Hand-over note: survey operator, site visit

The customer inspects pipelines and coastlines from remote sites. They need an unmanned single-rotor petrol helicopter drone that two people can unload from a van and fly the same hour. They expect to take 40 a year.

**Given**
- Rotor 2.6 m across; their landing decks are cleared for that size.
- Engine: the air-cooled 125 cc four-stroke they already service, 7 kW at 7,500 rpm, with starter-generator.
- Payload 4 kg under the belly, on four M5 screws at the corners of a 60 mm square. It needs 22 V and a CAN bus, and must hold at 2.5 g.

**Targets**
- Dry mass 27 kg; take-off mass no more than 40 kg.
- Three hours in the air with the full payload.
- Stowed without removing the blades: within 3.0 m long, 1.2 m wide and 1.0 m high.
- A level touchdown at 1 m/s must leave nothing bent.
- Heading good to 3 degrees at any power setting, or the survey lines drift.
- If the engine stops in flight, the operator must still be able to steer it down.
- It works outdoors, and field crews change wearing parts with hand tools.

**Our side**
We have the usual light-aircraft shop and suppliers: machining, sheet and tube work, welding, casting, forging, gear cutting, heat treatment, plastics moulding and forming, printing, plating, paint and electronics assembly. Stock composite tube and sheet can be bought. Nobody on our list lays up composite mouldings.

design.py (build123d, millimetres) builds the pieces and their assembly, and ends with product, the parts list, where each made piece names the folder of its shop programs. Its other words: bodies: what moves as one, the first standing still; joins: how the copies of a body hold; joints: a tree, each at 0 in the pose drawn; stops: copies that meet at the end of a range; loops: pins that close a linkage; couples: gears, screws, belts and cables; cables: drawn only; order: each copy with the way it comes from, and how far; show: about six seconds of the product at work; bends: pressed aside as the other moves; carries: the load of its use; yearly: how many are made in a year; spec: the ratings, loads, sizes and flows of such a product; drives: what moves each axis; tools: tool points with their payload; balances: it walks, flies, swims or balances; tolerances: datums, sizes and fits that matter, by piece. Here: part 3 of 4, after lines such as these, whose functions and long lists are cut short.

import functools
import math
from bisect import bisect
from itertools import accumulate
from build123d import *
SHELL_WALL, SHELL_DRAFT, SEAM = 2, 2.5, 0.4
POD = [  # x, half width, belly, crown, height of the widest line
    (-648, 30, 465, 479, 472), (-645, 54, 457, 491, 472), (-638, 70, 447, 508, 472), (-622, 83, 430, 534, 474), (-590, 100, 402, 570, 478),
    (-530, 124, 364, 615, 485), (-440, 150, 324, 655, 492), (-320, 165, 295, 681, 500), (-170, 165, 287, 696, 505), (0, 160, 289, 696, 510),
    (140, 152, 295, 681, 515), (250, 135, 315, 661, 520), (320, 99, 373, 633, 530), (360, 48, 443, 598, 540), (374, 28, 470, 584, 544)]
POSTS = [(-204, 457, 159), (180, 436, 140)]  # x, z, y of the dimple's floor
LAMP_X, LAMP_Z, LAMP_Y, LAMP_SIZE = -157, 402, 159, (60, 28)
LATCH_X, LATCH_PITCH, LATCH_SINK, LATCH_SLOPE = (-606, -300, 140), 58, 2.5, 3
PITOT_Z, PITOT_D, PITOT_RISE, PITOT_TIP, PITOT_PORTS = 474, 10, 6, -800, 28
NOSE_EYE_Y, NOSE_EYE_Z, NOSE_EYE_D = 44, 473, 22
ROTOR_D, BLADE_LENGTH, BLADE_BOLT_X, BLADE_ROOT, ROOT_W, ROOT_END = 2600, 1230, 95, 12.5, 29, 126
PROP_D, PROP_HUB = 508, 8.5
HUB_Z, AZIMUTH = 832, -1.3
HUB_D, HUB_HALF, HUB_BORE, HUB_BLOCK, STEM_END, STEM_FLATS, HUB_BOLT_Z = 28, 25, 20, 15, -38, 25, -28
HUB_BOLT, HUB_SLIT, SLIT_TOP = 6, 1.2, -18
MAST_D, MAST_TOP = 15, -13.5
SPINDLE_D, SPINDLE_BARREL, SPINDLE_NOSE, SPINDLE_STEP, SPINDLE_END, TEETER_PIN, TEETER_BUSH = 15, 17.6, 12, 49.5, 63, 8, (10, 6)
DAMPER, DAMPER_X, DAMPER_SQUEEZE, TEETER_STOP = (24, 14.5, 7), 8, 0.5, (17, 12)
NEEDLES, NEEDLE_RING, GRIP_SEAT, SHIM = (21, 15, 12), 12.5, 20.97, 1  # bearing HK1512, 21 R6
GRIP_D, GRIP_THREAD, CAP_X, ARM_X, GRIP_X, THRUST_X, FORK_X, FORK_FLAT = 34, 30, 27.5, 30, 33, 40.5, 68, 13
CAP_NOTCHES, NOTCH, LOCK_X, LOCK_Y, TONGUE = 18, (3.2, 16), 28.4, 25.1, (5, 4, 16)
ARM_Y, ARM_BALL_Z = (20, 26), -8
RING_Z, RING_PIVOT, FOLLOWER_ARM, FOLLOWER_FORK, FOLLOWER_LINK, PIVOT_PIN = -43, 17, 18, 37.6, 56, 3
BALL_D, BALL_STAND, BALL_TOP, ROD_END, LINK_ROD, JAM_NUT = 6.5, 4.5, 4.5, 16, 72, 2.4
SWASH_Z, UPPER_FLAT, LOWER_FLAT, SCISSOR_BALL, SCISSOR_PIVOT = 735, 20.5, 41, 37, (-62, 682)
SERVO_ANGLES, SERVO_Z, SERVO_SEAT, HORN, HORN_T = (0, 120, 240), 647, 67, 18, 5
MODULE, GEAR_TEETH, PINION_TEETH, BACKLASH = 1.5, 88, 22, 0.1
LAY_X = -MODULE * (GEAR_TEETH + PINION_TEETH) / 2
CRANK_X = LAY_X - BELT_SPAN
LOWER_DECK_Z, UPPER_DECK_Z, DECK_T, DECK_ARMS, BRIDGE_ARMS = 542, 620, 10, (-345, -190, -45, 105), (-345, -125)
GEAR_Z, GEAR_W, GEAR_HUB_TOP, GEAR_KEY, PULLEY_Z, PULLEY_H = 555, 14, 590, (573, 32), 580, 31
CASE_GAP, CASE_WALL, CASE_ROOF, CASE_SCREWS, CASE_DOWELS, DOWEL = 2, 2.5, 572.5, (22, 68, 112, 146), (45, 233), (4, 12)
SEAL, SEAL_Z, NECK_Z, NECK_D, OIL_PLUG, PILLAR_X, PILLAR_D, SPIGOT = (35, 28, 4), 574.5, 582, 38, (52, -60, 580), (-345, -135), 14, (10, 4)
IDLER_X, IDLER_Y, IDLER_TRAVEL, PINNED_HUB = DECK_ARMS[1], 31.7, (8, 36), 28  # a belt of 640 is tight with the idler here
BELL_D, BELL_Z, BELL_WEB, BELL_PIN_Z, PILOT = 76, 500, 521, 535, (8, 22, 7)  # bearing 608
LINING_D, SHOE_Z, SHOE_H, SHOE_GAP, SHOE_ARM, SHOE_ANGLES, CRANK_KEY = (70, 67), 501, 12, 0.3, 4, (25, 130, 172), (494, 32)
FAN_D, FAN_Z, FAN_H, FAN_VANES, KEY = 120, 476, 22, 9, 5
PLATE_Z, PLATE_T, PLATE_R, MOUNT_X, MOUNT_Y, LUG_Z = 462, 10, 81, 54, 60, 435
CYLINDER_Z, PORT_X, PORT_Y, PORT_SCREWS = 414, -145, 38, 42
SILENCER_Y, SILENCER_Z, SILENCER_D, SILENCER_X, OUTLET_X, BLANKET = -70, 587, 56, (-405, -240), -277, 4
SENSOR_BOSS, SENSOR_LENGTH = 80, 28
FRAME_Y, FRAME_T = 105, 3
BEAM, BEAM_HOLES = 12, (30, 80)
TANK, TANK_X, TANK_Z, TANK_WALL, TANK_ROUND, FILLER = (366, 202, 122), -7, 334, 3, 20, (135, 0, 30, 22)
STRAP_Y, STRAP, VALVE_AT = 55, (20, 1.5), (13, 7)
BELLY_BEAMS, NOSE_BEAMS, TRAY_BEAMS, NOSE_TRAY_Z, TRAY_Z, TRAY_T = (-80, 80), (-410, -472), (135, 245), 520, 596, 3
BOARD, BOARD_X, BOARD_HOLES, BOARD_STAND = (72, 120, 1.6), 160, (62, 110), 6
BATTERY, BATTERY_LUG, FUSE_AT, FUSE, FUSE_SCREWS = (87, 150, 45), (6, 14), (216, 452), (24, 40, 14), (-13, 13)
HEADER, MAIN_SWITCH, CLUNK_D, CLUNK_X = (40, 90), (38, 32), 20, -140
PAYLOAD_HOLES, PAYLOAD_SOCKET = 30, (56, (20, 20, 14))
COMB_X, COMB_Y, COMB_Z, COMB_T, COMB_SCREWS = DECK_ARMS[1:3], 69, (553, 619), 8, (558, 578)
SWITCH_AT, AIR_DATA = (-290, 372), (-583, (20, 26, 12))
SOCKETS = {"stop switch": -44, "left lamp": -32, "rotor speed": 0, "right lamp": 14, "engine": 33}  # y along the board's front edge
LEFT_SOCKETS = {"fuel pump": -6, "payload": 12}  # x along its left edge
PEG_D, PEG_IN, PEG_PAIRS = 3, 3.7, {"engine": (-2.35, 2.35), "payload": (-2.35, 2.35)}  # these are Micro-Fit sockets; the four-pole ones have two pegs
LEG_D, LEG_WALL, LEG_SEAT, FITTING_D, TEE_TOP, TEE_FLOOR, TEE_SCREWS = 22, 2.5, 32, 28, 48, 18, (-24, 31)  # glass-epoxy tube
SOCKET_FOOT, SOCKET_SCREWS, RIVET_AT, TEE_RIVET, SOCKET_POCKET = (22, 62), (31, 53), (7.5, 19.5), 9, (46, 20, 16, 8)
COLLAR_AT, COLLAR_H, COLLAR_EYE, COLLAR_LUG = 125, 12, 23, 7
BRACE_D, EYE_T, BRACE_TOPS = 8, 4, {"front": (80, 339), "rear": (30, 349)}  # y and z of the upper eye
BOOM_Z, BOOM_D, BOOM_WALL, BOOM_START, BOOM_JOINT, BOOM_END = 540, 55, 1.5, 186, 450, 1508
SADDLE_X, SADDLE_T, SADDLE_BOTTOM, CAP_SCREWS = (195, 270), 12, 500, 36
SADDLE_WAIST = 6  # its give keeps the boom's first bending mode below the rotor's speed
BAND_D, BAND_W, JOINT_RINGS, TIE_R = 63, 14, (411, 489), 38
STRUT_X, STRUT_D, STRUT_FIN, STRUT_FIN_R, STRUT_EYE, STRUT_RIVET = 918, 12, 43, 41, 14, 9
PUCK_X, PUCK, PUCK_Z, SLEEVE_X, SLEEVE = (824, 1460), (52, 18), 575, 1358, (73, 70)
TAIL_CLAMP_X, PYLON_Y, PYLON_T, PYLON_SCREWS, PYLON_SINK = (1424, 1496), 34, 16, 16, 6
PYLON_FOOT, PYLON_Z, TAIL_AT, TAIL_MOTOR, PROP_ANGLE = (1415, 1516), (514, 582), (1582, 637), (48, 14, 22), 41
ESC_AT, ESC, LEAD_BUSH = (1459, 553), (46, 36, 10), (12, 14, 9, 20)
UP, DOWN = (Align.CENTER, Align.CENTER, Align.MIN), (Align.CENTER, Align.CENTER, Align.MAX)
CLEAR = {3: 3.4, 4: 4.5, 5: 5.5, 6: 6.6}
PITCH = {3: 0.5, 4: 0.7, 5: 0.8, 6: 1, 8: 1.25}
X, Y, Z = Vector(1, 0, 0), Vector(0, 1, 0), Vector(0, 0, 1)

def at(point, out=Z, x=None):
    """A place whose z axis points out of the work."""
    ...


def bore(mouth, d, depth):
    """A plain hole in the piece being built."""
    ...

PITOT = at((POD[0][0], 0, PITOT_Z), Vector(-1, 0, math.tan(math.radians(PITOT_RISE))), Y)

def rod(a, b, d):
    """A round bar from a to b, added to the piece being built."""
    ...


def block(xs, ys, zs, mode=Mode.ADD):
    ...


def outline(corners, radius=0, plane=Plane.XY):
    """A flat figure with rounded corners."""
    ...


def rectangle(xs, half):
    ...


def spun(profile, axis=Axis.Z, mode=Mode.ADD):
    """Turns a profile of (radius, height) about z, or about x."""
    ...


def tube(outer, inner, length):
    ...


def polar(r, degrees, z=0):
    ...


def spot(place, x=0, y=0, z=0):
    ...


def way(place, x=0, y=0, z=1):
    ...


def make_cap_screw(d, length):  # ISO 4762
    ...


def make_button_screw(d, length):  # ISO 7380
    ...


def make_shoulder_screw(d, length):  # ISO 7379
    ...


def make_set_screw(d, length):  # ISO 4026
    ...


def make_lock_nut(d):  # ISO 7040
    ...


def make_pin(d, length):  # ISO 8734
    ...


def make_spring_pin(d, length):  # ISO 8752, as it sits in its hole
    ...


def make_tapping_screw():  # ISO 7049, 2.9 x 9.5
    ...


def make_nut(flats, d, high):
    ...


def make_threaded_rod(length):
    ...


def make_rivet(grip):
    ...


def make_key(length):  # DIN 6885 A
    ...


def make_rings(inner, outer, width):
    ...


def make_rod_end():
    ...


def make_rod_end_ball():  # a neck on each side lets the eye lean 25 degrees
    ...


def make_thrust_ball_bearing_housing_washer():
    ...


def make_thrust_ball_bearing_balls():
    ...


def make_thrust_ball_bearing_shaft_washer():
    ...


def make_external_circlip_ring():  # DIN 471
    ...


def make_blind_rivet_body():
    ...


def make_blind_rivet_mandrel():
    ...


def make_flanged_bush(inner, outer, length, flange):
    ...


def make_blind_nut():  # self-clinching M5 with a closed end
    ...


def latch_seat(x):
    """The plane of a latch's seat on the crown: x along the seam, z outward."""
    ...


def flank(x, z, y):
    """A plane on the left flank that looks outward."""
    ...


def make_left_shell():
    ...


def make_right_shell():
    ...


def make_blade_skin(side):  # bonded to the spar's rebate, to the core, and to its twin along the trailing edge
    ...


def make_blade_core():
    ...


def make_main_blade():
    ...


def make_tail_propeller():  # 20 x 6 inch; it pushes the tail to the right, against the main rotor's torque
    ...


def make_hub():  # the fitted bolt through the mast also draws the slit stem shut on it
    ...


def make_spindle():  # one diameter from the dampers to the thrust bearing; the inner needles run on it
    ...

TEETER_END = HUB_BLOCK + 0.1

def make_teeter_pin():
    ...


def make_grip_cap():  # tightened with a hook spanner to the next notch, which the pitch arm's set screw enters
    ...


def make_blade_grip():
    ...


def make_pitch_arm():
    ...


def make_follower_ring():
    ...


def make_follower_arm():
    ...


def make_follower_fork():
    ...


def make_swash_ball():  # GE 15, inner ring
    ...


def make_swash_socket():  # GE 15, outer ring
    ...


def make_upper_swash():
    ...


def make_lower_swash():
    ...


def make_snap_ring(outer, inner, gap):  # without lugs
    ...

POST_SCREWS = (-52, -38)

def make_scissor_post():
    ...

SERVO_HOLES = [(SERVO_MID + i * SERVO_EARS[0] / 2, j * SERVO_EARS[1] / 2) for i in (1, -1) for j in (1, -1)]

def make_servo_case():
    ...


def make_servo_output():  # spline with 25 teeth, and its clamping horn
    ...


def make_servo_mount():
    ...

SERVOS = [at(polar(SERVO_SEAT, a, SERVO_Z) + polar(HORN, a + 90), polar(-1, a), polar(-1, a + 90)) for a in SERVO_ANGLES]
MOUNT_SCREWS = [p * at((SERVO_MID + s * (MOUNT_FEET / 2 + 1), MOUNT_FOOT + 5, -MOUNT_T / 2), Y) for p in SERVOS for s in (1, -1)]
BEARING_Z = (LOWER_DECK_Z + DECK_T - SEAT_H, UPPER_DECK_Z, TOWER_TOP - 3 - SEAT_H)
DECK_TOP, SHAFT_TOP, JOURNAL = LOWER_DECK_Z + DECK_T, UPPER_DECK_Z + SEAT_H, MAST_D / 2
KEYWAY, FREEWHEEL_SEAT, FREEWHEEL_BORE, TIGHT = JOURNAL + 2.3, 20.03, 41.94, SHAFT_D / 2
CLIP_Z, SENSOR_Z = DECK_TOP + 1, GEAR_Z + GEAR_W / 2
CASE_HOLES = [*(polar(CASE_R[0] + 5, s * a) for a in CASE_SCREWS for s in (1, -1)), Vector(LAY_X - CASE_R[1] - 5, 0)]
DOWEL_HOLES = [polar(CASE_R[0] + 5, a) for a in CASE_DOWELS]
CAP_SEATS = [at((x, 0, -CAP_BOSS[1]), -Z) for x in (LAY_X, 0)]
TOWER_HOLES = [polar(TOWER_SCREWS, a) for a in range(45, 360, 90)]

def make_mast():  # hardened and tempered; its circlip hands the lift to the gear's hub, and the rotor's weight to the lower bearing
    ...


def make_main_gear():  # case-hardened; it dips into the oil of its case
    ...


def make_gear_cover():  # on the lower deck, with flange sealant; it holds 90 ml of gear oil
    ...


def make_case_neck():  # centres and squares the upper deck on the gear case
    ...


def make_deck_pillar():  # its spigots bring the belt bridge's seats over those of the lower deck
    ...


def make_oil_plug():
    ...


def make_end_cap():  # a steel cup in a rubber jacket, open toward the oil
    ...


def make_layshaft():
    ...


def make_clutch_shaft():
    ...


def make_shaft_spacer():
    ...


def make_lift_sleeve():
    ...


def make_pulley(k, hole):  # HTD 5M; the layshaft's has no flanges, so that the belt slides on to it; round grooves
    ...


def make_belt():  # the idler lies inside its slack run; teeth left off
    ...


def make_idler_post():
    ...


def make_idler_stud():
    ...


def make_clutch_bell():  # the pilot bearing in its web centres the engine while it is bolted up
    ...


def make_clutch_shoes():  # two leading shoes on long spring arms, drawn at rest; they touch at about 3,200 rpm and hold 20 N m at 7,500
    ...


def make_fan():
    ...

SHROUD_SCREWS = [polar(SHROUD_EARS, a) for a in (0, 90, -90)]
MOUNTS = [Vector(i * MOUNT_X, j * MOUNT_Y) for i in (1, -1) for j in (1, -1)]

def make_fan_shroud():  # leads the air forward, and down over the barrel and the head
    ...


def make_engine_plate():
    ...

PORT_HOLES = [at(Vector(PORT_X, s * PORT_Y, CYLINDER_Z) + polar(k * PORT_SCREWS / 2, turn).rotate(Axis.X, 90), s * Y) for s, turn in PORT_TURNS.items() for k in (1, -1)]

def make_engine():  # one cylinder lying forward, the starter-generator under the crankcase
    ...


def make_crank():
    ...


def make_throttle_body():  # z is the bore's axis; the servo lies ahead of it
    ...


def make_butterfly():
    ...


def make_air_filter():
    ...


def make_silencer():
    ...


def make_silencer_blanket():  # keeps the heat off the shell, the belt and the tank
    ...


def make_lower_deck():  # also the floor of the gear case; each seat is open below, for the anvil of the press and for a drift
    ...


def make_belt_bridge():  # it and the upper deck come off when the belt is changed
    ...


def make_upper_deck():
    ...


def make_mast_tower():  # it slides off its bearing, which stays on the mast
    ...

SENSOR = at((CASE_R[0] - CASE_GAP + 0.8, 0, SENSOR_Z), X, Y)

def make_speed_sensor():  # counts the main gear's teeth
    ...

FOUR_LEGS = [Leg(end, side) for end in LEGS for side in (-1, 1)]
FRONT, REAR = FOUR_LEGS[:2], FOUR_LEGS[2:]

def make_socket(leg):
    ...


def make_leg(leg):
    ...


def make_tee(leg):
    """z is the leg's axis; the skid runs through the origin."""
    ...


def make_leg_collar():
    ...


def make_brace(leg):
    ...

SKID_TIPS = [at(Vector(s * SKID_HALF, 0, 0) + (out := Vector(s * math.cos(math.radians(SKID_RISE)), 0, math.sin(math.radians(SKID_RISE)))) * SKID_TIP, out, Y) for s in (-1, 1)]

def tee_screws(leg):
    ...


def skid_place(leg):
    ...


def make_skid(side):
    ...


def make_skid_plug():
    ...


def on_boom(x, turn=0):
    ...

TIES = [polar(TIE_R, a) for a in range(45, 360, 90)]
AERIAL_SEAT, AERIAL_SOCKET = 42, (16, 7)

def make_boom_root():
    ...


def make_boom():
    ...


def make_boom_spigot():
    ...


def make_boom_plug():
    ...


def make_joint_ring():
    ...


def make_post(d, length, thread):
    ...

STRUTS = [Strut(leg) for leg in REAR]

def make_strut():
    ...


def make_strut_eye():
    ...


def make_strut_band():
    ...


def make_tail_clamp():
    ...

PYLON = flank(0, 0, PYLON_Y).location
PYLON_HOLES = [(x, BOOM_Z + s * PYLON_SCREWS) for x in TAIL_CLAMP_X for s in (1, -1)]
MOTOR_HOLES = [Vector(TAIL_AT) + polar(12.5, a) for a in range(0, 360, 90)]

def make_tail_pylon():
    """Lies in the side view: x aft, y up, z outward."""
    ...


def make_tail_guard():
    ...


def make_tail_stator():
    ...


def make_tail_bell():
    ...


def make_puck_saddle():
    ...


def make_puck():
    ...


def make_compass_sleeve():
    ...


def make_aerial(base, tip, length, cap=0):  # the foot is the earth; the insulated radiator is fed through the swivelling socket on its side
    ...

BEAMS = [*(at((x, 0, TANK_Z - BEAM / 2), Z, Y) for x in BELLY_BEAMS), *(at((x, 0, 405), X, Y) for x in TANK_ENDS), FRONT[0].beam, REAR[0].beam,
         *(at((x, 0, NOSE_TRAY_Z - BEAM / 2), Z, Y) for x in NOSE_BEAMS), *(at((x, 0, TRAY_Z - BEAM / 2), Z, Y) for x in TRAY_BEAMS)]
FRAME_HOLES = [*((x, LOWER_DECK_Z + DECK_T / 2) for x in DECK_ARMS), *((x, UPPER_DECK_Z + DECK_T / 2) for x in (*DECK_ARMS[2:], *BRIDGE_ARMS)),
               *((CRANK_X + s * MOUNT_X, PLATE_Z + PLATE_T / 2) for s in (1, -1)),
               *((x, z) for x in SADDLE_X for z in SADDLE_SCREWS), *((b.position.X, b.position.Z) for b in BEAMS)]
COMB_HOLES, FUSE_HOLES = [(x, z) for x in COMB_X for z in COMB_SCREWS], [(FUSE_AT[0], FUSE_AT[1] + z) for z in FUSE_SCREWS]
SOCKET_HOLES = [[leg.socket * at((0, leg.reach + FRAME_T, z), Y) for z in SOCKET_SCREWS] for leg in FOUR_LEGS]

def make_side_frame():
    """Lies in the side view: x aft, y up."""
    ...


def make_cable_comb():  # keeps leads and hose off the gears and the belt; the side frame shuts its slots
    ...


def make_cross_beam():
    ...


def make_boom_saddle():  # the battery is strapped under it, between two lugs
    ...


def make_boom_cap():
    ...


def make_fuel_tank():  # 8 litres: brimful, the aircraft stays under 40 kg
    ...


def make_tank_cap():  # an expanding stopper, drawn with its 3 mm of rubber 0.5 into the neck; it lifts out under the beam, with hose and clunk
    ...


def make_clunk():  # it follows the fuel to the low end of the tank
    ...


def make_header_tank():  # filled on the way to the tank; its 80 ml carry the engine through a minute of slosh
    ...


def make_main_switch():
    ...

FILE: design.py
def make_tank_valve():  # its lug lies on the rear beam, where a hand reaches it through the legs' slot
    with BuildPart() as valve:
        block((-6, VALVE_AT[0]), (-6, 6), (0, 3))
        rod((VALVE_AT[0], -12, VALVE_AT[1]), (VALVE_AT[0], 12, VALVE_AT[1]), 12)
        rod((VALVE_AT[0], 12, VALVE_AT[1]), (VALVE_AT[0], 20, VALVE_AT[1]), 5)
        bore(at((VALVE_AT[0], 20, VALVE_AT[1]), Y), 3, 32)
        bore(Pos(0, 0, 3), CLEAR[4], 3)
    return valve.part


def make_strap(corners, radii):
    with BuildPart() as strap:
        with BuildSketch(Plane.XZ):
            for out, mode in ((STRAP[1], Mode.ADD), (0, Mode.SUBTRACT)):
                loop = outline(corners)
                for corner, radius in zip(corners, radii):
                    loop = loop.fillet_2d(radius, [v for v in loop.vertices() if (Vector(v) - Vector(corner)).length < 0.01])
                add(Face(loop.outer_wire().offset_2d(out)) if out else loop, mode=mode)
        extrude(amount=STRAP[0] / 2, both=True)
    return strap.part


def make_tank_strap():
    (a, b), top, low = (TANK_X + s * TANK[0] / 2 for s in (-1, 1)), TANK_Z + TANK[2], TANK_Z - BEAM
    left, right = BELLY_BEAMS[0] - BEAM / 2 - 2, BELLY_BEAMS[1] + BEAM / 2 + 2
    return make_strap([(a, top), (a, TANK_Z - 1), (left, low), (right, low), (b, TANK_Z - 1), (b, top)], (TANK_ROUND, TANK_ROUND, 2, 2, TANK_ROUND, TANK_ROUND))


def make_battery_strap():
    (a, b), top, low = (sum(SADDLE_X) / 2 + s * BATTERY[0] / 2 for s in (-1, 1)), SADDLE_BOTTOM + SADDLE_WAIST, SADDLE_BOTTOM - BATTERY[2]
    return make_strap([(a - 0.1, top + 0.1), (a - 0.1, low), (b + 0.1, low), (b + 0.1, top + 0.1)], (0.2, 4, 4, 0.2))


def make_unit(size, radius=3):
    """The case of a bought unit."""
    with BuildPart() as unit:
        with BuildSketch():
            RectangleRounded(*size[:2], radius)
        extrude(amount=size[2])
    return unit.part


def make_battery():
    with BuildPart() as pack:
        Box(*BATTERY, align=DOWN)
        fillet(pack.edges().filter_by(Axis.X).group_by(Axis.Z)[-1], 6)
        fillet(pack.edges().filter_by(Axis.Y).group_by(Axis.Z)[0], 4)
    return pack.part


def make_fuse_holder():
    with BuildPart() as holder:
        add(make_unit(FUSE))
        for y in FUSE_SCREWS:
            bore(at((0, y, 0), -Z), 2.3, 9)
    return holder.part


def make_flanged_unit(size):
    with BuildPart() as unit:
        add(make_unit(size))
        Box(16, size[1] + 20, 2, align=UP)
        for s in (1, -1):
            bore(Pos(0, s * (size[1] / 2 + 5), 2), CLEAR[3], 2)
    return unit.part


NOSE_UNITS = [(-440, (50, 56, 26)), (-530, (66, 50, 22))]  # generator controller, engine controller
REAR_UNITS = [(228, 36, (48, 48, 22)), (228, -36, (48, 48, 16))]  # autopilot, radio
NOSE_SCREWS = [(-602, -12), (-602, 12)]
BOARD_POSTS = [Vector(i * BOARD_HOLES[0] / 2, j * BOARD_HOLES[1] / 2) for i in (1, -1) for j in (1, -1)]


def make_plate(corners, holes, windows=()):
    with BuildPart() as plate:
        with BuildSketch():
            add(outline(corners, 6))
            for window in windows:
                add(outline(window, 6), mode=Mode.SUBTRACT)
            for centre, d in holes:
                with Locations(centre):
                    Circle(d / 2, mode=Mode.SUBTRACT)
        extrude(amount=TRAY_T)
    return plate.part


def beam_holes(xs, y):
    return [(x, s * y) for x in xs for s in (1, -1)]


def unit_holes():
    return [(x, s * (size[1] / 2 + 5)) for x, size in NOSE_UNITS for s in (1, -1)]


def make_nose_tray():
    return make_plate([(-610, -22), (-550, -40), (-400, -42), (-400, 42), (-550, 40), (-610, 22)],
                      [*((p, CLEAR[4]) for p in beam_holes(NOSE_BEAMS, BEAM_HOLES[0])), *((p, 3) for p in unit_holes()), *((p, CLEAR[3]) for p in NOSE_SCREWS)],
                      [rectangle((-553, -485), 16), rectangle((-460, -420), 18)])


def make_avionics_tray():
    return make_plate(rectangle((121, 256), 88), [*((p, CLEAR[4]) for p in beam_holes(TRAY_BEAMS, BEAM_HOLES[1])), *(((BOARD_X + p.X, p.Y), 3) for p in BOARD_POSTS)],
                      [rectangle((143, 182), 66)])


PAYLOAD_NUTS = beam_holes((-PAYLOAD_HOLES, PAYLOAD_HOLES), PAYLOAD_HOLES)
SOCKET_FEET = beam_holes(PAYLOAD_SOCKET[:1], PAYLOAD_SOCKET[1][1] / 2 + 5)


def make_payload_plate():
    return make_plate(rectangle((BELLY_BEAMS[0] - 8, BELLY_BEAMS[1] + 8), 42),
                      [*((p, CLEAR[4]) for p in beam_holes(BELLY_BEAMS, BEAM_HOLES[0])), *((p, 6.4) for p in PAYLOAD_NUTS), *((p, 3) for p in SOCKET_FEET)], [rectangle((-18, 18), 18)])


def make_standoff():
    with BuildPart() as standoff:
        with BuildSketch():
            RegularPolygon(2.75, 6, major_radius=False)
        extrude(amount=BOARD_STAND)
        Cylinder(1.5, TRAY_T, align=DOWN)
        bore(Pos(0, 0, BOARD_STAND), 3, 5)
    return standoff.part


def make_power_board():
    with BuildPart() as board:
        with BuildSketch():
            Rectangle(*BOARD[:2])
            with Locations(*BOARD_POSTS):
                Circle(1.6, mode=Mode.SUBTRACT)
            with Locations(*((PEG_IN - BOARD[0] / 2, y + aside) for name, y in SOCKETS.items() for aside in PEG_PAIRS.get(name, [0])),
                           *((x + aside, PEG_IN - BOARD[1] / 2) for name, x in LEFT_SOCKETS.items() for aside in PEG_PAIRS.get(name, [0]))):
                Circle(PEG_D / 2, mode=Mode.SUBTRACT)
        extrude(amount=BOARD[2])
    return board.part


def make_toggle_switch():
    with BuildPart() as switch:
        Box(8, 13, 11, align=DOWN)
        spun([(0, 0), (3, 0), (3, 8), (1.2, 8), (1.5, 18), (0, 18)])
    return switch.part


# ---------------------------------------------------------------- nose and shell fittings
def make_nose_block():
    with BuildPart() as nose:
        with BuildSketch(Plane.YZ.offset(-634)):
            with Locations((0, NOSE_EYE_Z)):
                SlotCenterToCenter(2 * NOSE_EYE_Y, NOSE_EYE_D + 5)
        extrude(amount=18)
        extrude(outline([(-620, 484), (-620, 478), (-612, 482), (-594, 506), (-594, NOSE_TRAY_Z), (-610, NOSE_TRAY_Z), (-626, 484)], plane=Plane.XZ), 19, both=True)
        for s in (1, -1):
            bore(at((-634, s * NOSE_EYE_Y, NOSE_EYE_Z), -X), NOSE_EYE_D, 14)
        bore(PITOT, PITOT_D + 1.1, 40)
        for x, y in NOSE_SCREWS:
            bore(Pos(x, y, NOSE_TRAY_Z), 4, 7)
    return nose.part


def make_insert():
    with BuildPart() as insert:
        spun([(1.5, 0), (2, 0), (2, -6), (1.5, -6)])
    return insert.part


def make_pitot_holder():
    r = PITOT_D / 2 + 0.5
    with BuildPart() as holder:
        spun([(1.5, -40), (2.5, -40), (2.5, -32), (r, -32), (r, 33), (r - 0.6, 35), (4.55, 35), (4.55, 15), (1.5, 15)])
    return holder.part


PITOT_TUBE = POD[0][0] - PITOT_TIP - 15


def make_pitot_tube():
    r = PITOT_D / 2 - 0.5
    with BuildPart() as probe:
        spun([(2, 0), (r, 0), (r, PITOT_TUBE - 2.5), (r - 0.6, PITOT_TUBE - 0.9), (r - 1.7, PITOT_TUBE), (2, PITOT_TUBE)])
        for s in (1, -1):
            bore(at((0, s * r, PITOT_TUBE - PITOT_PORTS), s * Y), 2.5, 1.5)
    return probe.part


LATCH_PIN = (6, 4.5)


def keeper_places():
    return [Rot(0, 0, turn) * Rot(LATCH_SLOPE, 0, 0) * Pos(0, -LATCH_PITCH / 2, 0) for turn in (0, 180)]


def make_latch_keeper():
    with BuildPart() as keeper:
        with BuildSketch():
            RectangleRounded(21, 16, 5)
            Circle(1.55, mode=Mode.SUBTRACT)
        extrude(amount=1.5)
        for s in (1, -1):
            block(sorted((s * 9, s * 10.5)), (3, 8), (1, 7))
        rod((-9, *LATCH_PIN), (9, *LATCH_PIN), 2)
    return keeper.part


def make_latch_strap():
    half = LATCH_PITCH / 2 - 3.4
    with BuildPart() as strap:
        extrude(outline([(-half, 0.5), (half, 0.5), (half, 5.5), (half - 8, 7.5), (2, 7.5), (0, 10), (10 - half, 9), (-half, 5.5)], plane=Plane.YZ), 8.95, both=True)
        for place in keeper_places():
            bore(place * at((9, *LATCH_PIN), X), 2, 18)
    return strap.part


def make_lamp():
    with BuildPart() as lamp:
        for rise, f in ((0, 1), (2, 1), (5, 0.85), (7, 0.5)):
            with BuildSketch(Plane.XY.offset(rise)):
                Ellipse(*(f * s / 2 for s in LAMP_SIZE))
        loft(ruled=True)
        Cylinder(5, 9, align=DOWN)
        for s in (1, -1):  # the screws of its lens
            screw = Pos(s * LAMP_SIZE[0] * 0.33, 0, 6.8)
            rod(spot(screw, z=-3), screw.position, 5)
            with Locations(screw):
                Box(0.8, 5, 1.6, mode=Mode.SUBTRACT)
    return lamp.part


# ---------------------------------------------------------------- where the copies stand
SIDES, HERE = (-1, 1), Location()
ROTOR = Pos(0, 0, HUB_Z) * Rot(0, 0, AZIMUTH)
GRIPS = [ROTOR * Rot(0, 0, 180), ROTOR]
ALONG = Rot(0, 90, 0)
SWASH, UPPER = Pos(0, 0, SWASH_Z), Pos(0, 0, SWASH_Z) * Rot(0, 0, AZIMUTH)
CRANK, LAY = Pos(CRANK_X, 0, 0), Pos(LAY_X, 0, 0)
TAIL = flank(*TAIL_AT, PYLON_Y + PYLON_T).location
PROP = TAIL * Rot(0, 0, 90 + PROP_ANGLE)
THROTTLE = CRANK * at((PORT_X, PORT_Y, CYLINDER_Z), Y, -X)
BALL_R = {"upper": UPPER_FLAT + BALL_STAND, "lower": LOWER_FLAT + BALL_STAND}


def in_grips(x):
    return [grip * Pos(x, 0, 0) * ALONG for grip in GRIPS]


# A link is its two balls; each ball's z axis is its screw's.
SERVO_LINKS = [(at(polar(BALL_R["lower"], a, SERVO_Z), polar(-1, a)), at(polar(BALL_R["lower"], a, SWASH_Z), polar(1, a))) for a in SERVO_ANGLES]
PITCH_LINKS = [(grip * at((0, ARM_Y[1] + BALL_STAND, ARM_BALL_Z), Y), grip * at((0, BALL_R["upper"], SWASH_Z - HUB_Z), Y)) for grip in GRIPS]
LINKS = SERVO_LINKS + PITCH_LINKS


def rod_end(ball, toward):
    along = (toward - ball.position).normalized()
    return at(ball.position, way(ball) - along * way(ball).dot(along), along)

class Follower:
    """An arm on a pivot, and a fork from its knee to a ball of the swashplate."""

    def __init__(self, pivot, ball, outward):
        self.pivot, self.ball, span = pivot, ball, ball.position - pivot
        along = (span.length ** 2 + FOLLOWER_ARM ** 2 - FOLLOWER_LINK ** 2) / (2 * span.length)
        aside = (outward - span.normalized() * outward.dot(span.normalized())).normalized()
        self.knee = pivot + span.normalized() * along + aside * math.sqrt(FOLLOWER_ARM ** 2 - along ** 2)
        self.axis = span.cross(aside).normalized()
        self.arm, self.fork = (at(a, (b - a).cross(self.axis), b - a) for a, b in ((pivot, self.knee), (self.knee, ball.position)))
        self.end = rod_end(ball, self.knee)
        self.stud = self.fork * Pos(FOLLOWER_FORK + 10, 0, 0) * ALONG


FOLLOWERS = [*(Follower(spot(grip, RING_PIVOT, 0, RING_Z), grip * at((BALL_R["upper"], 0, SWASH_Z - HUB_Z), X), way(grip, 1, 0, 0)) for grip in GRIPS),
             Follower(Vector(SCISSOR_PIVOT[0], 0, SCISSOR_PIVOT[1]), at((-SCISSOR_BALL, 0, SWASH_Z), -Y), -X)]
BALLS = [*(ball for link in LINKS for ball in link), *(f.ball for f in FOLLOWERS)]
ROD_ENDS = [*(rod_end(a, b.position) for link in LINKS for a, b in (link, link[::-1])), *(f.end for f in FOLLOWERS)]
LINK_RODS = [at((a.position + b.position) / 2, a.position - b.position) * Pos(0, 0, LINK_ROD / 2) for a, b in LINKS]
SHAFT_BEARINGS = [*(p * Pos(0, 0, z) for p in (CRANK, LAY) for z in BEARING_Z[:2]), *(Pos(0, 0, z) for z in BEARING_Z[::2])]
GRIP_BEARINGS = [*in_grips(CAP_X + 0.2), *in_grips(SPINDLE_END - 0.25 - NEEDLES[2])]
IDLER = Pos(IDLER_X, IDLER_Y, 0)


def outside(x, z, side, y=FRAME_Y + FRAME_T):
    return at((x, side * y, z), side * Y)


KEEPERS = [latch_seat(x) * place for x in LATCH_X for place in keeper_places()]
LAMPS = [outside(LAMP_X, LAMP_Z, s, LAMP_Y) for s in SIDES]
STOP_SWITCH = outside(*SWITCH_AT, -1, FRAME_Y)
HEADER_AT, SWITCH_FLANGE = (BEAMS[3] * Pos(s * sum(BEAM_HOLES) / 2, 0, BEAM / 2) for s in SIDES)
STOPPER, CLUNK = Pos(*FILLER[:2], TANK_Z + TANK[2] + FILLER[3]), Pos(CLUNK_X, 0, TANK_Z + TANK_WALL + CLUNK_D / 2)
PAYLOAD_Z = TANK_Z - BEAM - TRAY_T
LEG_RIVETS = [leg.socket * Rot(-leg.splay, 0, 0) * at((0, 0.3 - FITTING_D / 2, s), -Y) for leg in FOUR_LEGS for s in RIVET_AT] + [leg.rivet for leg in FOUR_LEGS]
VALVES = [REAR[0].beam * Pos(s * BEAM_HOLES[1], 0, BEAM / 2) for s in SIDES]
RINGS = [on_boom(JOINT_RINGS[0]), on_boom(JOINT_RINGS[1], 180)]
AERIALS = [ring * at((0, AERIAL_SEAT, 0), Y) for ring in RINGS]
TIE_LENGTH = JOINT_RINGS[1] - JOINT_RINGS[0] - BAND_W
COLLARS = [*(leg.collar for leg in FOUR_LEGS), *(strut.collar for strut in STRUTS)]
BOARD_AT = Pos(BOARD_X, 0, TRAY_Z + TRAY_T + BOARD_STAND)


if __name__ == "__main__":
    def copies(piece, places):
        return [place * piece for place in places]

    assembly = Compound(children=[
        *copies(make_side_frame(), [flank(0, 0, FRAME_Y).location, flank(0, 0, -FRAME_Y - FRAME_T).location]),  # Side frame
        Pos(0, 0, LOWER_DECK_Z) * make_lower_deck(),  # Lower deck-1
        Pos(0, 0, UPPER_DECK_Z) * make_upper_deck(),  # Upper deck-1
        Pos(0, 0, UPPER_DECK_Z) * make_belt_bridge(),  # Belt bridge-1
        *copies(make_cross_beam(), BEAMS),  # Cross beam
        *copies(make_boom_saddle(), [on_boom(x) for x in SADDLE_X]),  # Boom saddle
        *copies(make_boom_cap(), [on_boom(x) for x in SADDLE_X]),  # Boom cap
        *copies(make_button_screw(5, 12), [outside(x, z, s) for s in SIDES for x, z in FRAME_HOLES]),  # Frame screw
        *copies(make_cap_screw(5, 30), [on_boom(x) * at((s * CAP_SCREWS, 21, 0), Y) for x in SADDLE_X for s in SIDES]),  # Boom cap screw
        *copies(make_cable_comb(), [Pos(x, 0, 0) * Rot(0, 0, turn) for turn in (180, 0) for x in COMB_X]),  # Cable comb
        *copies(make_tapping_screw(), [outside(x, z, s) for s in SIDES for x, z in COMB_HOLES]),  # Comb screw
        Pos(0, 0, PAYLOAD_Z) * make_payload_plate(),  # Payload plate-1
        *copies(make_blind_nut(), [Pos(x, y, PAYLOAD_Z + TRAY_T) for x, y in PAYLOAD_NUTS]),  # Payload nut
        at((PAYLOAD_SOCKET[0], 0, PAYLOAD_Z), -Z) * make_flanged_unit(PAYLOAD_SOCKET[1]),  # Payload socket-1
        *copies(make_button_screw(3, 5), [at((x, y, PAYLOAD_Z - 2), -Z) for x, y in SOCKET_FEET]),  # Payload socket screw
        *copies(make_button_screw(4, 10), [at((x, y, PAYLOAD_Z), -Z) for x, y in beam_holes(BELLY_BEAMS, BEAM_HOLES[0])]),  # Payload screw
        Pos(0, 0, NOSE_TRAY_Z) * make_nose_tray(),  # Nose tray-1
        Pos(0, 0, TRAY_Z) * make_avionics_tray(),  # Avionics tray-1
        *copies(make_button_screw(4, 10), [Pos(x, y, z + TRAY_T) for xs, across, z in zip((NOSE_BEAMS, TRAY_BEAMS), BEAM_HOLES, (NOSE_TRAY_Z, TRAY_Z)) for x, y in beam_holes(xs, across)]),  # Tray screw
        CRANK * Pos(0, 0, PLATE_Z) * make_engine_plate(),  # Engine plate-1
        CRANK * make_engine(),  # Engine-1
        CRANK * make_crank(),  # Crankshaft-1
        *copies(make_cap_screw(6, 35), [CRANK * at(p + Z * LUG_Z, -Z) for p in MOUNTS]),  # Engine screw
        THROTTLE * make_throttle_body(),  # Throttle body-1
        THROTTLE * Pos(0, 0, 22) * Rot(10, 0, 0) * make_butterfly(),  # Throttle butterfly-1
        THROTTLE * make_air_filter(),  # Air filter-1
        HERE * make_silencer(),  # Silencer-1
        HERE * make_silencer_blanket(),  # Silencer blanket-1
        *copies(make_button_screw(5, 12), [CRANK * p * Pos(0, 0, 5) for p in PORT_HOLES]),  # Port screw
        at((DECK_ARMS[0], SILENCER_Y, LOWER_DECK_Z), -Z) * make_button_screw(4, 14),  # Silencer screw-1
        CRANK * Pos(0, 0, FAN_Z) * make_fan(),  # Cooling impeller-1
        CRANK * make_fan_shroud(),  # Cooling shroud-1
        *copies(make_button_screw(4, 10), [CRANK * Pos(p + Z * (PLATE_Z + PLATE_T + 3)) for p in SHROUD_SCREWS]),  # Shroud screw
        CRANK * Pos(0, 0, CRANK_KEY[0]) * make_key(CRANK_KEY[1]),  # Crank key-1
        CRANK * Pos(0, 0, SHOE_Z) * make_clutch_shoes(),  # Clutch shoes-1
        CRANK * Pos(0, 0, SHOE_Z + SHOE_H) * tube(20, 10.5, 2),  # Crank washer-1
        CRANK * Pos(0, 0, SHOE_Z + SHOE_H + 2) * make_nut(16, 10, 5),  # Crank nut-1
        CRANK * Pos(0, 0, BELL_WEB) * make_rings(*PILOT)[0],  # Pilot bearing inner-1
        CRANK * Pos(0, 0, BELL_WEB) * make_rings(*PILOT)[1],  # Pilot bearing outer-1
        CRANK * make_clutch_bell(),  # Clutch bell-1
        CRANK * Pos(0, 0, BELL_Z) * tube(*LINING_D, SHOE_H + 2),  # Clutch lining-1
        CRANK * make_clutch_shaft(),  # Clutch shaft-1
        CRANK * at((0, -PINNED_HUB / 2, BELL_PIN_Z), Y) * make_spring_pin(5, PINNED_HUB),  # Drive pin-1
        CRANK * Pos(0, 0, PULLEY_Z + PULLEY_H / 2) * make_key(22),  # Pulley key-1
        CRANK * Pos(0, 0, PULLEY_Z) * make_pulley(0, MAST_D),  # Engine pulley-1
        LAY * Pos(0, 0, PULLEY_Z) * make_pulley(1, FREEWHEEL_BORE),  # Layshaft pulley-1
        LAY * Pos(0, 0, PULLEY_Z + 2) * tube(42, 20, 27),  # Freewheel-1
        CRANK * Pos(0, 0, PULLEY_Z + PULLEY_H / 2) * make_belt(),  # Timing belt-1
        *copies(make_shaft_spacer(), [CRANK, LAY]),  # Shaft spacer
        IDLER * Pos(0, 0, DECK_TOP) * make_idler_post(),  # Idler post-1
        IDLER * Pos(0, 0, PULLEY_Z + 1) * make_idler_stud(),  # Idler stud-1
        IDLER * Pos(0, 0, PULLEY_Z + 2.1) * make_pulley(2, 10.1),  # Idler roller-1
        IDLER * at((0, 0, LOWER_DECK_Z), -Z) * make_button_screw(6, 20),  # Idler screw-1
        LAY * Rot(0, 0, 180 / PINION_TEETH - AZIMUTH * GEAR_TEETH / PINION_TEETH) * make_layshaft(),  # Layshaft-1
        Rot(0, 0, AZIMUTH) * make_main_gear(),  # Main gear-1
        Rot(0, 0, AZIMUTH) * make_mast(),  # Mast-1
        Rot(0, 0, AZIMUTH) * Pos(0, 0, GEAR_KEY[0]) * make_key(GEAR_KEY[1]),  # Gear key-1
        Pos(0, 0, CLIP_Z) * make_external_circlip_ring(),  # Mast circlip-1
        Pos(0, 0, DECK_TOP) * tube(19, 15.1, CLIP_Z - DECK_TOP),  # Mast shim-1
        HERE * make_gear_cover(),  # Gear cover-1
        *copies(make_pin(*DOWEL), [Pos(p + Z * (DECK_TOP - DOWEL[1] / 2)) for p in DOWEL_HOLES]),  # Cover dowel
        *copies(make_button_screw(4, 16), [at(p + Z * LOWER_DECK_Z, -Z) for p in CASE_HOLES]),  # Cover screw
        LAY * Pos(0, 0, SEAL_Z) * tube(SEAL[0] + 0.2, SEAL[1] - 0.4, SEAL[2]),  # Layshaft seal-1
        *copies(make_end_cap(), [Pos(mouth.position + Z * LOWER_DECK_Z) for mouth in CAP_SEATS]),  # Case end cap
        Pos(polar(*OIL_PLUG)) * make_oil_plug(),  # Oil plug-1
        HERE * make_case_neck(),  # Case neck-1
        *copies(make_deck_pillar(), [Pos(x, 0, 0) for x in PILLAR_X]),  # Deck pillar
        *copies(make_button_screw(5, 16), [at((x, 0, z), s * Z) for z, s in ((LOWER_DECK_Z, -1), (UPPER_DECK_Z + DECK_T, 1)) for x in PILLAR_X]),  # Pillar screw
        Pos(0, 0, GEAR_HUB_TOP) * make_lift_sleeve(),  # Lift sleeve-1
        HERE * make_mast_tower(),  # Mast tower-1
        *copies(make_cap_screw(4, 60), [Pos(p + Z * (UPPER_DECK_Z + DECK_T + 5)) for p in TOWER_HOLES]),  # Tower screw
        *copies(make_rings(15, 28, 7)[0], SHAFT_BEARINGS),  # Shaft bearing inner
        *copies(make_rings(15, 28, 7)[1], SHAFT_BEARINGS),  # Shaft bearing outer
        SENSOR * make_speed_sensor(),  # Rotor speed sensor-1
        at((SENSOR_BOSS, 0, SENSOR_Z), X, Y) * make_nut(13, 8, 4),  # Sensor nut-1
        *copies(make_servo_mount(), SERVOS),  # Servo mount
        *copies(make_cap_screw(4, 14), MOUNT_SCREWS),  # Mount screw
        *copies(make_servo_case(), SERVOS),  # Servo case
        *copies(make_servo_output(), SERVOS),  # Servo output
        *copies(make_button_screw(3, 10), [p * Pos(x, y, 3) for p in SERVOS for x, y in SERVO_HOLES]),  # Servo screw
        UPPER * make_swash_ball(),  # Swash ball-1
        UPPER * make_swash_socket(),  # Swash socket-1
        UPPER * make_upper_swash(),  # Upper swash ring-1
        SWASH * make_lower_swash(),  # Lower swash ring-1
        SWASH * Pos(0, 0, -17) * make_rings(30, 42, 7)[0],  # Swash bearing inner-1
        SWASH * Pos(0, 0, -17) * make_rings(30, 42, 7)[1],  # Swash bearing outer-1
        SWASH * Pos(0, 0, -18.5) * make_snap_ring(33.6, 29, 4),  # Swash circlip-1
        SWASH * Pos(0, 0, -10) * make_snap_ring(43.2, 38.6, 12),  # Swash snap ring-1
        *copies(make_rod_end(), ROD_ENDS),  # Rod end
        *copies(make_rod_end_ball(), BALLS),  # Rod end ball
        *copies(make_button_screw(3, 14), [p * Pos(0, 0, BALL_TOP) for p in BALLS]),  # Link screw
        *copies(make_nut(5.5, 3, JAM_NUT), [end * at((ROD_END, 0, 0), X, Y) for end in ROD_ENDS]),  # Jam nut
        *copies(make_threaded_rod(LINK_ROD), LINK_RODS),  # Link rod
        HERE * make_scissor_post(),  # Scissor post-1
        *copies(make_button_screw(4, 16), [at((x, 0, UPPER_DECK_Z), -Z) for x in POST_SCREWS]),  # Post screw
        ROTOR * Pos(0, 0, RING_Z) * make_follower_ring(),  # Follower ring-1
        ROTOR * at((0, -11, RING_Z), Y) * make_spring_pin(PIVOT_PIN, 22),  # Ring pin-1
        *copies(make_follower_arm(), [f.arm for f in FOLLOWERS]),  # Follower arm
        *copies(make_follower_fork(), [f.fork for f in FOLLOWERS]),  # Follower fork
        *copies(make_pin(PIVOT_PIN, 14), [at(f.pivot - f.axis * 7, f.axis) for f in FOLLOWERS]),  # Pivot pin
        *copies(make_pin(PIVOT_PIN, 20), [at(f.knee - f.axis * 10, f.axis) for f in FOLLOWERS]),  # Knee pin
        *copies(make_threaded_rod(16), [f.stud for f in FOLLOWERS]),  # Fork stud
        ROTOR * make_hub(),  # Hub-1
        ROTOR * at((0, STEM_FLATS / 2 + 1.6, HUB_BOLT_Z), Y) * make_shoulder_screw(HUB_BOLT, STEM_FLATS),  # Hub bolt-1
        ROTOR * at((0, STEM_FLATS / 2, HUB_BOLT_Z), Y) * tube(12, 6.4, 1.6),  # Hub bolt washer-1
        ROTOR * at((0, -STEM_FLATS / 2, HUB_BOLT_Z), -Y) * tube(10, 5.3, 1),  # Hub nut washer-1
        ROTOR * at((0, -STEM_FLATS / 2 - 1, HUB_BOLT_Z), -Y) * make_lock_nut(5),  # Hub nut-1
        ROTOR * ALONG * make_spindle(),  # Spindle-1
        ROTOR * at((0, 0, 0), Y) * make_teeter_pin(),  # Teeter pin-1
        *copies(tube(TEETER_BUSH[0], TEETER_PIN + 0.02, TEETER_BUSH[1]), [ROTOR * at((0, s * HUB_BLOCK, 0), -s * Y) for s in SIDES]),  # Teeter bush
        *copies(tube(12, 4.3, 1), [ROTOR * at((0, s * TEETER_END, 0), s * Y) for s in SIDES]),  # Teeter washer
        *copies(make_button_screw(4, 6), [ROTOR * at((0, s * (TEETER_END + 1), 0), s * Y) for s in SIDES]),  # Teeter screw
        *copies(tube(*DAMPER), in_grips(DAMPER_X)),  # Head damper
        *copies(tube(TEETER_STOP[0], SPINDLE_D + 0.05, TEETER_STOP[1]), in_grips(DAMPER_X + DAMPER[2] + 0.2)),  # Teeter stop
        *copies(make_grip_cap(), in_grips(0)),  # Grip cap
        *copies(make_blade_grip(), GRIPS),  # Blade grip
        *copies(make_pitch_arm(), GRIPS),  # Pitch arm
        *copies(make_set_screw(3, 10), [grip * at((LOCK_X, LOCK_Y, 0), Y) for grip in GRIPS]),  # Cap lock screw
        *copies(tube(NEEDLES[1], SPINDLE_NOSE, NEEDLE_RING), in_grips(SPINDLE_END - NEEDLE_RING)),  # Grip bearing inner
        *copies(tube(NEEDLES[0], NEEDLES[1] + 0.04, NEEDLES[2]), GRIP_BEARINGS),  # Grip bearing outer
        *copies(make_thrust_ball_bearing_housing_washer(), in_grips(THRUST_X)),  # Thrust housing race
        *copies(make_thrust_ball_bearing_balls(), in_grips(THRUST_X)),  # Thrust balls
        *copies(make_thrust_ball_bearing_shaft_washer(), in_grips(THRUST_X)),  # Thrust shaft race
        *copies(tube(18, SPINDLE_NOSE + 0.05, SHIM), in_grips(SPINDLE_STEP)),  # Thrust shim
        *copies(tube(17, 6.4, 3), in_grips(SPINDLE_END)),  # Spindle washer
        *copies(make_button_screw(6, 12), in_grips(SPINDLE_END + 3)),  # Spindle bolt
        *copies(make_main_blade(), GRIPS),  # Main blade
        *copies(make_blade_skin(0), GRIPS),  # Upper blade skin
        *copies(make_blade_skin(1), GRIPS),  # Lower blade skin
        *copies(make_blade_core(), GRIPS),  # Blade core
        *copies(make_button_screw(6, 35), [grip * Pos(BLADE_BOLT_X, 0, FORK_FLAT) for grip in GRIPS]),  # Blade bolt
        *copies(make_lock_nut(6), [grip * at((BLADE_BOLT_X, 0, -FORK_FLAT), -Z) for grip in GRIPS]),  # Blade nut
        *copies(make_socket(FRONT[0]), [leg.socket for leg in FRONT]),  # Front socket
        *copies(make_leg(FRONT[0]), [leg.tube for leg in FRONT]),  # Front leg
        *copies(make_tee(FRONT[0]), [leg.tee for leg in FRONT]),  # Front tee
        *copies(make_brace(FRONT[0]), [leg.brace for leg in FRONT]),  # Front brace
        *copies(make_socket(REAR[0]), [leg.socket for leg in REAR]),  # Rear socket
        *copies(make_leg(REAR[0]), [leg.tube for leg in REAR]),  # Rear leg
        *copies(make_tee(REAR[0]), [leg.tee for leg in REAR]),  # Rear tee
        *copies(make_brace(REAR[0]), [leg.brace for leg in REAR]),  # Rear brace
        *copies(make_button_screw(6, 12), [p for pair in SOCKET_HOLES for p in pair]),  # Socket screw
        *copies(make_blind_rivet_body(), LEG_RIVETS),  # Leg rivet
        *copies(make_blind_rivet_mandrel(), LEG_RIVETS),  # Leg rivet mandrel
        *copies(make_leg_collar(), COLLARS),  # Leg collar
        *copies(make_cap_screw(4, 18), [p * at((COLLAR_LUG + EYE_T, COLLAR_EYE, 0), X) for p in COLLARS]),  # Collar screw
        *copies(make_cap_screw(4, 14), [at(leg.upper_eye + leg.fore() * EYE_T / 2, leg.fore()) for leg in FOUR_LEGS]),  # Brace screw
        skid_place(FRONT[0]) * make_skid(0),  # Left skid-1
        skid_place(FRONT[1]) * make_skid(1),  # Right skid-1
        *copies(make_skid_plug(), [skid_place(leg) * tip for leg in FRONT for tip in SKID_TIPS]),  # Skid plug
        *copies(make_button_screw(3, 16), [p for leg in FOUR_LEGS for p in tee_screws(leg)]),  # Tee screw
        on_boom(BOOM_START) * make_boom_root(),  # Boom root-1
        on_boom(BOOM_JOINT) * make_boom(),  # Boom-1
        on_boom(BOOM_JOINT) * make_boom_spigot(),  # Boom spigot-1
        on_boom(BOOM_END) * make_boom_plug(),  # Boom plug-1
        *copies(make_joint_ring(), RINGS),  # Joint ring
        *copies(make_post(9, TIE_LENGTH, 4), [RINGS[0] * Pos(p + Z * BAND_W / 2) for p in TIES]),  # Tie post
        *copies(make_cap_screw(4, 20), [ring * at(p + Z * s * BAND_W / 2, s * Z) for ring, s in zip(RINGS, SIDES) for p in TIES]),  # Tie screw
        AERIALS[0] * make_aerial(9, 5.5, 174),  # Whip aerial-1
        AERIALS[1] * make_aerial(15, 15, 246, 14),  # Rod aerial-1
        on_boom(STRUT_X) * make_strut_band(),  # Strut band-1
        *copies(make_strut(), [strut.tube for strut in STRUTS]),  # Strut
        *copies(make_strut_eye(), [eye for strut in STRUTS for eye in strut.eyes]),  # Strut eye
        *copies(make_rivet(STRUT_D), [strut.rivet for strut in STRUTS]),  # Strut rivet
        *copies(make_cap_screw(4, 10), [strut.screws[1] for strut in STRUTS]),  # Strut screw
        *copies(make_puck_saddle(), [on_boom(x) for x in PUCK_X]),  # Puck saddle
        *copies(make_puck(), [Pos(x, 0, PUCK_Z) for x in PUCK_X]),  # Satellite receiver
        on_boom(SLEEVE_X) * make_compass_sleeve(),  # Compass sleeve-1
        on_boom(SLEEVE_X) * at((0, 33, 0), -Y) * make_unit((16, 24, 4), 1),  # Compass-1
        *copies(make_tail_clamp(), [on_boom(x) for x in TAIL_CLAMP_X]),  # Tail clamp
        *copies(make_cap_screw(4, 16), [on_boom(x) * at((38.5, 8, 0), Y) for x in TAIL_CLAMP_X]),  # Clamp screw
        PYLON * make_tail_pylon(),  # Tail pylon-1
        *copies(make_cap_screw(4, 16), [PYLON * Pos(x, z, PYLON_T - PYLON_SINK) for x, z in PYLON_HOLES]),  # Pylon screw
        PYLON * Pos(0, 0, PYLON_T / 2) * make_tail_guard(),  # Tail guard-1
        at((ESC_AT[0], -BOOM_D / 2, BOOM_Z), -Y) * make_flanged_bush(*LEAD_BUSH),  # Boom grommet-1
        PYLON * Pos(*ESC_AT, PYLON_T - ESC[2]) * make_unit(ESC, 4),  # Tail speed controller-1
        TAIL * make_tail_stator(),  # Tail motor stator-1
        PROP * make_tail_bell(),  # Tail motor bell-1
        *copies(make_cap_screw(3, 20), [PYLON * at(p, -Z) for p in MOTOR_HOLES]),  # Motor screw
        PROP * Pos(0, 0, sum(TAIL_MOTOR[1:])) * make_tail_propeller(),  # Tail propeller-1
        *copies(make_cap_screw(3, 12), [PROP * Pos(x, 0, sum(TAIL_MOTOR[1:]) + PROP_HUB) for x in (-6, 6)]),  # Propeller screw
        Pos(TANK_X, 0, TANK_Z + TANK[2] / 2) * make_fuel_tank(),  # Fuel tank-1
        STOPPER * make_tank_cap(),  # Tank stopper-1
        CLUNK * make_clunk(),  # Fuel clunk-1
        HEADER_AT * make_header_tank(),  # Header tank-1
        VALVES[0] * make_tank_valve(),  # Fill valve-1
        VALVES[1] * make_tank_valve(),  # Vent valve-1
        *copies(make_button_screw(4, 14), [p * Pos(0, 0, 3) for p in VALVES]),  # Valve screw
        *copies(make_tank_strap(), [Pos(0, s * STRAP_Y, 0) for s in SIDES]),  # Tank strap
        Pos(sum(SADDLE_X) / 2, 0, SADDLE_BOTTOM) * make_battery(),  # Battery-1
        flank(*FUSE_AT, -FRAME_Y).location * make_fuse_holder(),  # Battery fuse-1
        *copies(make_tapping_screw(), [outside(x, z, 1) for x, z in FUSE_HOLES]),  # Fuse screw
        *copies(make_battery_strap(), [Pos(0, s * 62, 0) for s in SIDES]),  # Battery strap
        Pos(NOSE_UNITS[0][0], 0, NOSE_TRAY_Z + TRAY_T) * make_flanged_unit(NOSE_UNITS[0][1]),  # Generator controller-1
        Pos(NOSE_UNITS[1][0], 0, NOSE_TRAY_Z + TRAY_T) * make_flanged_unit(NOSE_UNITS[1][1]),  # Engine controller-1
        *copies(make_button_screw(3, 5), [Pos(x, y, NOSE_TRAY_Z + TRAY_T + 2) for x, y in unit_holes()]),  # Unit screw
        Pos(AIR_DATA[0], 0, NOSE_TRAY_Z + TRAY_T) * make_unit(AIR_DATA[1]),  # Air data sensor-1
        Pos(*REAR_UNITS[0][:2], TRAY_Z + TRAY_T) * make_unit(REAR_UNITS[0][2]),  # Autopilot-1
        Pos(*REAR_UNITS[1][:2], TRAY_Z + TRAY_T) * make_unit(REAR_UNITS[1][2]),  # Radio modem-1
        BOARD_AT * make_power_board(),  # Power board-1
        *copies(make_standoff(), [BOARD_AT * Pos(p - Z * BOARD_STAND) for p in BOARD_POSTS]),  # Board standoff
        *copies(make_button_screw(3, 6), [BOARD_AT * Pos(p + Z * BOARD[2]) for p in BOARD_POSTS]),  # Board screw
        STOP_SWITCH * make_toggle_switch(),  # Stop switch-1
        STOP_SWITCH * Pos(0, 0, FRAME_T) * make_nut(8, 6, 2),  # Switch nut-1
        SWITCH_FLANGE * make_main_switch(),  # Main switch-1
        *copies(make_button_screw(4, 14), [BEAMS[3] * Pos(s * y, 0, BEAM / 2 + 3) for s in SIDES for y in BEAM_HOLES]),  # Flange screw
        HERE * make_nose_block(),  # Nose block-1
        *copies(make_insert(), [Pos(x, y, NOSE_TRAY_Z) for x, y in NOSE_SCREWS]),  # Nose insert
        *copies(make_button_screw(3, 8), [Pos(x, y, NOSE_TRAY_Z + TRAY_T) for x, y in NOSE_SCREWS]),  # Nose screw
        PITOT * make_pitot_holder(),  # Pitot holder-1
        PITOT * Pos(0, 0, 15) * make_pitot_tube(),  # Pitot tube-1
        HERE * make_left_shell(),  # Left shell-1
        HERE * make_right_shell(),  # Right shell-1
        *copies(make_post(8, POSTS[0][2] - SHELL_WALL - FRAME_Y - FRAME_T, 4), [outside(*POSTS[0][:2], s) for s in SIDES]),  # Front shell post
        *copies(make_post(8, POSTS[1][2] - SHELL_WALL - FRAME_Y - FRAME_T, 4), [outside(*POSTS[1][:2], s) for s in SIDES]),  # Rear shell post
        *copies(make_button_screw(4, 10), [at((x, s * FRAME_Y, z), -s * Y) for x, z, y in POSTS for s in SIDES]),  # Shell post screw
        *copies(make_button_screw(4, 10), [outside(x, z, s, y) for x, z, y in POSTS for s in SIDES]),  # Shell screw
        *copies(make_latch_keeper(), KEEPERS),  # Latch keeper
        *copies(make_latch_strap(), [latch_seat(x) for x in LATCH_X]),  # Latch strap
        *copies(make_rivet(3.5), [p * Pos(0, 0, 1.5) for p in KEEPERS]),  # Latch rivet
        *copies(make_lamp(), LAMPS),  # Navigation lamp
        *copies(make_nut(13, 10, 3), [p * Pos(0, 0, -SHELL_WALL - 3) for p in LAMPS]),  # Lamp nut
    ])

def made(folder, material, finish, **more):
    return {"folder": folder, "material": material, "finish": finish, **more}


def bought(name, material, finish, grams, **more):
    return {"bought": name, "material": material, "finish": finish, "grams": grams, **more}


def male(mouth, d, depth, pitch=None):
    return {"male": True, "d": d, "pitch": pitch or PITCH[d], "from": mouth.position, "to": spot(mouth, z=-depth)}


def female(*thread):
    return {**male(*thread), "male": False}


PIECES = {
    "Side frame": made("side_frame", "aluminium 7075-T6", "#1b1b1d anodised aluminium"),
    "Lower deck": made("lower_deck", "aluminium 6061-T6", "#1b1b1d anodised aluminium"),
    "Upper deck": made("upper_deck", "aluminium 6061-T6", "#1b1b1d anodised aluminium"),
    "Belt bridge": made("belt_bridge", "aluminium 6061-T6", "#1b1b1d anodised aluminium"),
    "Cross beam": made("cross_beam", "aluminium 7075-T6", "#1b1b1d anodised aluminium"),
    "Boom saddle": made("boom_saddle", "aluminium 6061-T6", "#1b1b1d anodised aluminium"),
    "Boom cap": made("boom_cap", "aluminium 6061-T6", "#1b1b1d anodised aluminium"),
    "Frame screw": {"bought": "ISO7380 M5x12 with thread lock"},
    "Boom cap screw": {"bought": "ISO4762 M5x30 with thread lock"},
    "Cable comb": made("cable_comb", "PA12", "black plastic"),
    "Comb screw": {"bought": "TAPPING 2.9x9.5"},
    "Payload plate": made("payload_plate", "aluminium 6061-T6", "#1b1b1d anodised aluminium"),
    "Payload nut": bought("self-clinching blind nut M5, closed end, for a 6.4 hole", "steel", "zinc steel", 1.9, threads=[female(at((0, 0, -0.9), -Z), 5, 8.9)]),
    "Payload socket": bought("sealed flange socket with cap, 5 pins, 60 V 4 A", "pa66", "black plastic", 12),
    "Payload socket screw": {"bought": "ISO7380 M3x5 with thread lock"},
    "Payload screw": {"bought": "ISO7380 M4x10 with thread lock"},
    "Nose tray": made("nose_tray", "aluminium 7075-T6", "#1b1b1d anodised aluminium"),
    "Avionics tray": made("avionics_tray", "aluminium 7075-T6", "#1b1b1d anodised aluminium"),
    "Tray screw": {"bought": "ISO7380 M4x10 with thread lock"},
    "Engine plate": made("engine_plate", "aluminium 6061-T6", "#1b1b1d anodised aluminium"),
    "Engine": bought("four-stroke petrol engine 125 cc, 7 kW at 7500 rpm, with balance shaft, starter motor-generator 24 V 900 W, crank position sensor and head temperature sensor", "aluminium", "dark grey paint", 5600, threads=[female(p, 5, 12) for p in PORT_HOLES]),
    "Crankshaft": bought("four-stroke petrol engine 125 cc, 7 kW at 7500 rpm, with balance shaft, starter motor-generator 24 V 900 W, crank position sensor and head temperature sensor", "steel", "steel", 250, threads=[male(Pos(0, 0, BELL_WEB - 0.5), 10, BELL_WEB - SHOE_Z - SHOE_H, 1)]),
    "Engine screw": {"bought": "ISO4762 M6x35 with high-temperature thread lock"},
    "Throttle body": bought("electronic throttle body 20 mm with gasket, injector, servo 0.5 N m and position sensor", "aluminium", "aluminium", 190),
    "Throttle butterfly": bought("electronic throttle body 20 mm with gasket, injector, servo 0.5 N m and position sensor", "brass", "brass", 10),
    "Air filter": bought("oiled wire gauze air filter, 30 mm neck with clamp", "stainless steel 304", "black paint", 60),
    "Silencer": bought("engine silencer with flexible header and gasket, stainless steel", "stainless steel 304", "#5a4632 paint", 510, threads=[female(at((DECK_ARMS[0], SILENCER_Y, DECK_TOP), -Z), 4, 5)]),
    "Silencer blanket": bought("exhaust insulation wrap, silica mat 4 mm under aluminium foil, 650 C, with stainless lacing wire", "glass fibre", "black paint", 60),
    "Port screw": {"bought": "ISO7380 M5x12 with high-temperature thread lock"},
    "Silencer screw": {"bought": "ISO7380 M4x14 with high-temperature thread lock"},
    "Cooling impeller": made("cooling_impeller", "aluminium 6061-T6", "aluminium"),
    "Cooling shroud": made("cooling_shroud", "aluminium 6061-T6", "#1b1b1d anodised aluminium"),
    "Shroud screw": {"bought": "ISO7380 M4x10 with thread lock"},
    "Crank key": bought("parallel key DIN 6885 A 5 x 5 x 32", "steel", "steel", 6),
    "Clutch shoes": made("clutch_shoes", "alloy steel 42CrMo4", "blackened steel"),
    "Crank washer": {"bought": "ISO7089 M10"},
    "Crank nut": {"bought": "ISO4035 M10x1 with thread lock"},
    "Pilot bearing inner": {"bought": "BEARING 608"},
    "Pilot bearing outer": {"bought": "BEARING 608"},
    "Clutch bell": made("clutch_bell", "alloy steel 42CrMo4", "blackened steel"),
    "Clutch lining": bought("clutch friction lining 70 x 1.5 x 14", "phenolic", "brown plastic", 9),
    "Clutch shaft": made("clutch_shaft", "alloy steel 42CrMo4", "steel"),
    "Drive pin": bought("heavy spring pin ISO 8752, 5 x 28", "spring steel", "blackened steel", 2.6),
    "Pulley key": bought("parallel key DIN 6885 A 5 x 5 x 22", "steel", "steel", 4),
    "Engine pulley": bought("timing pulley HTD 5M, 32 teeth, 25 mm belt, bore 15, keyway", "aluminium", "aluminium", 145),
    "Layshaft pulley": bought("timing pulley HTD 5M, 48 teeth, 25 mm belt, no flanges, finish-bored to 41.94 +-0.01 for a shrink fit", "aluminium", "aluminium", 235),
    "Freewheel": bought("sprag freewheel with bearings GFK 20, 20 x 42 x 27, 51 N m, both races pressed", "steel", "steel", 160),
    "Timing belt": bought("timing belt HTD 5M, 25 wide, endless, 640 long, 128 teeth, high-power grade (Optibelt Omega HP)", "rubber", "black rubber", 54, flexible=True),
    "Shaft spacer": made("shaft_spacer", "aluminium 6061-T6", "aluminium"),
    "Idler post": made("idler_post", "aluminium 6061-T6", "aluminium"),
    "Idler stud": bought("toothed idler pulley HTD 5M, 30 teeth, 25 mm belt, on two sealed bearings 6000, stud M6", "steel", "steel", 22, threads=[male(HERE, 6, 10)]),
    "Idler roller": bought("toothed idler pulley HTD 5M, 30 teeth, 25 mm belt, on two sealed bearings 6000, stud M6", "aluminium", "aluminium", 125),
    "Idler screw": {"bought": "ISO7380 M6x20 with thread lock"},
    "Layshaft": made("layshaft", "case-hardening steel 16MnCr5", "steel"),
    "Main gear": made("main_gear", "case-hardening steel 16MnCr5", "steel"),
    "Mast": made("mast", "alloy steel 42CrMo4", "steel"),
    "Gear key": bought("parallel key DIN 6885 A 5 x 5 x 32", "steel", "steel", 6),
    "Mast circlip": bought("shaft circlip DIN 471 15 x 1, groove 14.3 x 1.1", "spring steel", "blackened steel", 0.72, flexible=True),
    "Mast shim": bought("precision shim 15 x 19 x 1, picked to take up the end play", "steel", "steel", 0.8),
    "Gear cover": made("gear_cover", "aluminium 6061-T6", "#1b1b1d anodised aluminium"),
    "Cover dowel": bought("hardened dowel pin 4 m6 x 12, steel, ISO 8734", "steel", "steel", 1.2),
    "Cover screw": {"bought": "ISO7380 M4x16 with thread lock"},
    "Layshaft seal": bought("rotary shaft seal G 28 x 35 x 4, FKM", "rubber FKM", "black rubber", 2.5),
    "Case end cap": bought("gearbox end cap VK 28 x 4, NBR on a steel cup", "rubber NBR", "black rubber", 4),
    "Oil plug": bought("breather and filler plug M8 with sealing ring", "brass", "brass", 7, threads=[male(HERE, 8, 7)]),
    "Case neck": made("case_neck", "aluminium 6061-T6", "#1b1b1d anodised aluminium"),
    "Deck pillar": made("deck_pillar", "aluminium 6061-T6", "#1b1b1d anodised aluminium"),
    "Pillar screw": {"bought": "ISO7380 M5x16 with thread lock"},
    "Lift sleeve": made("lift_sleeve", "aluminium 6061-T6", "aluminium"),
    "Mast tower": made("mast_tower", "aluminium 7075-T6", "#1b1b1d anodised aluminium"),
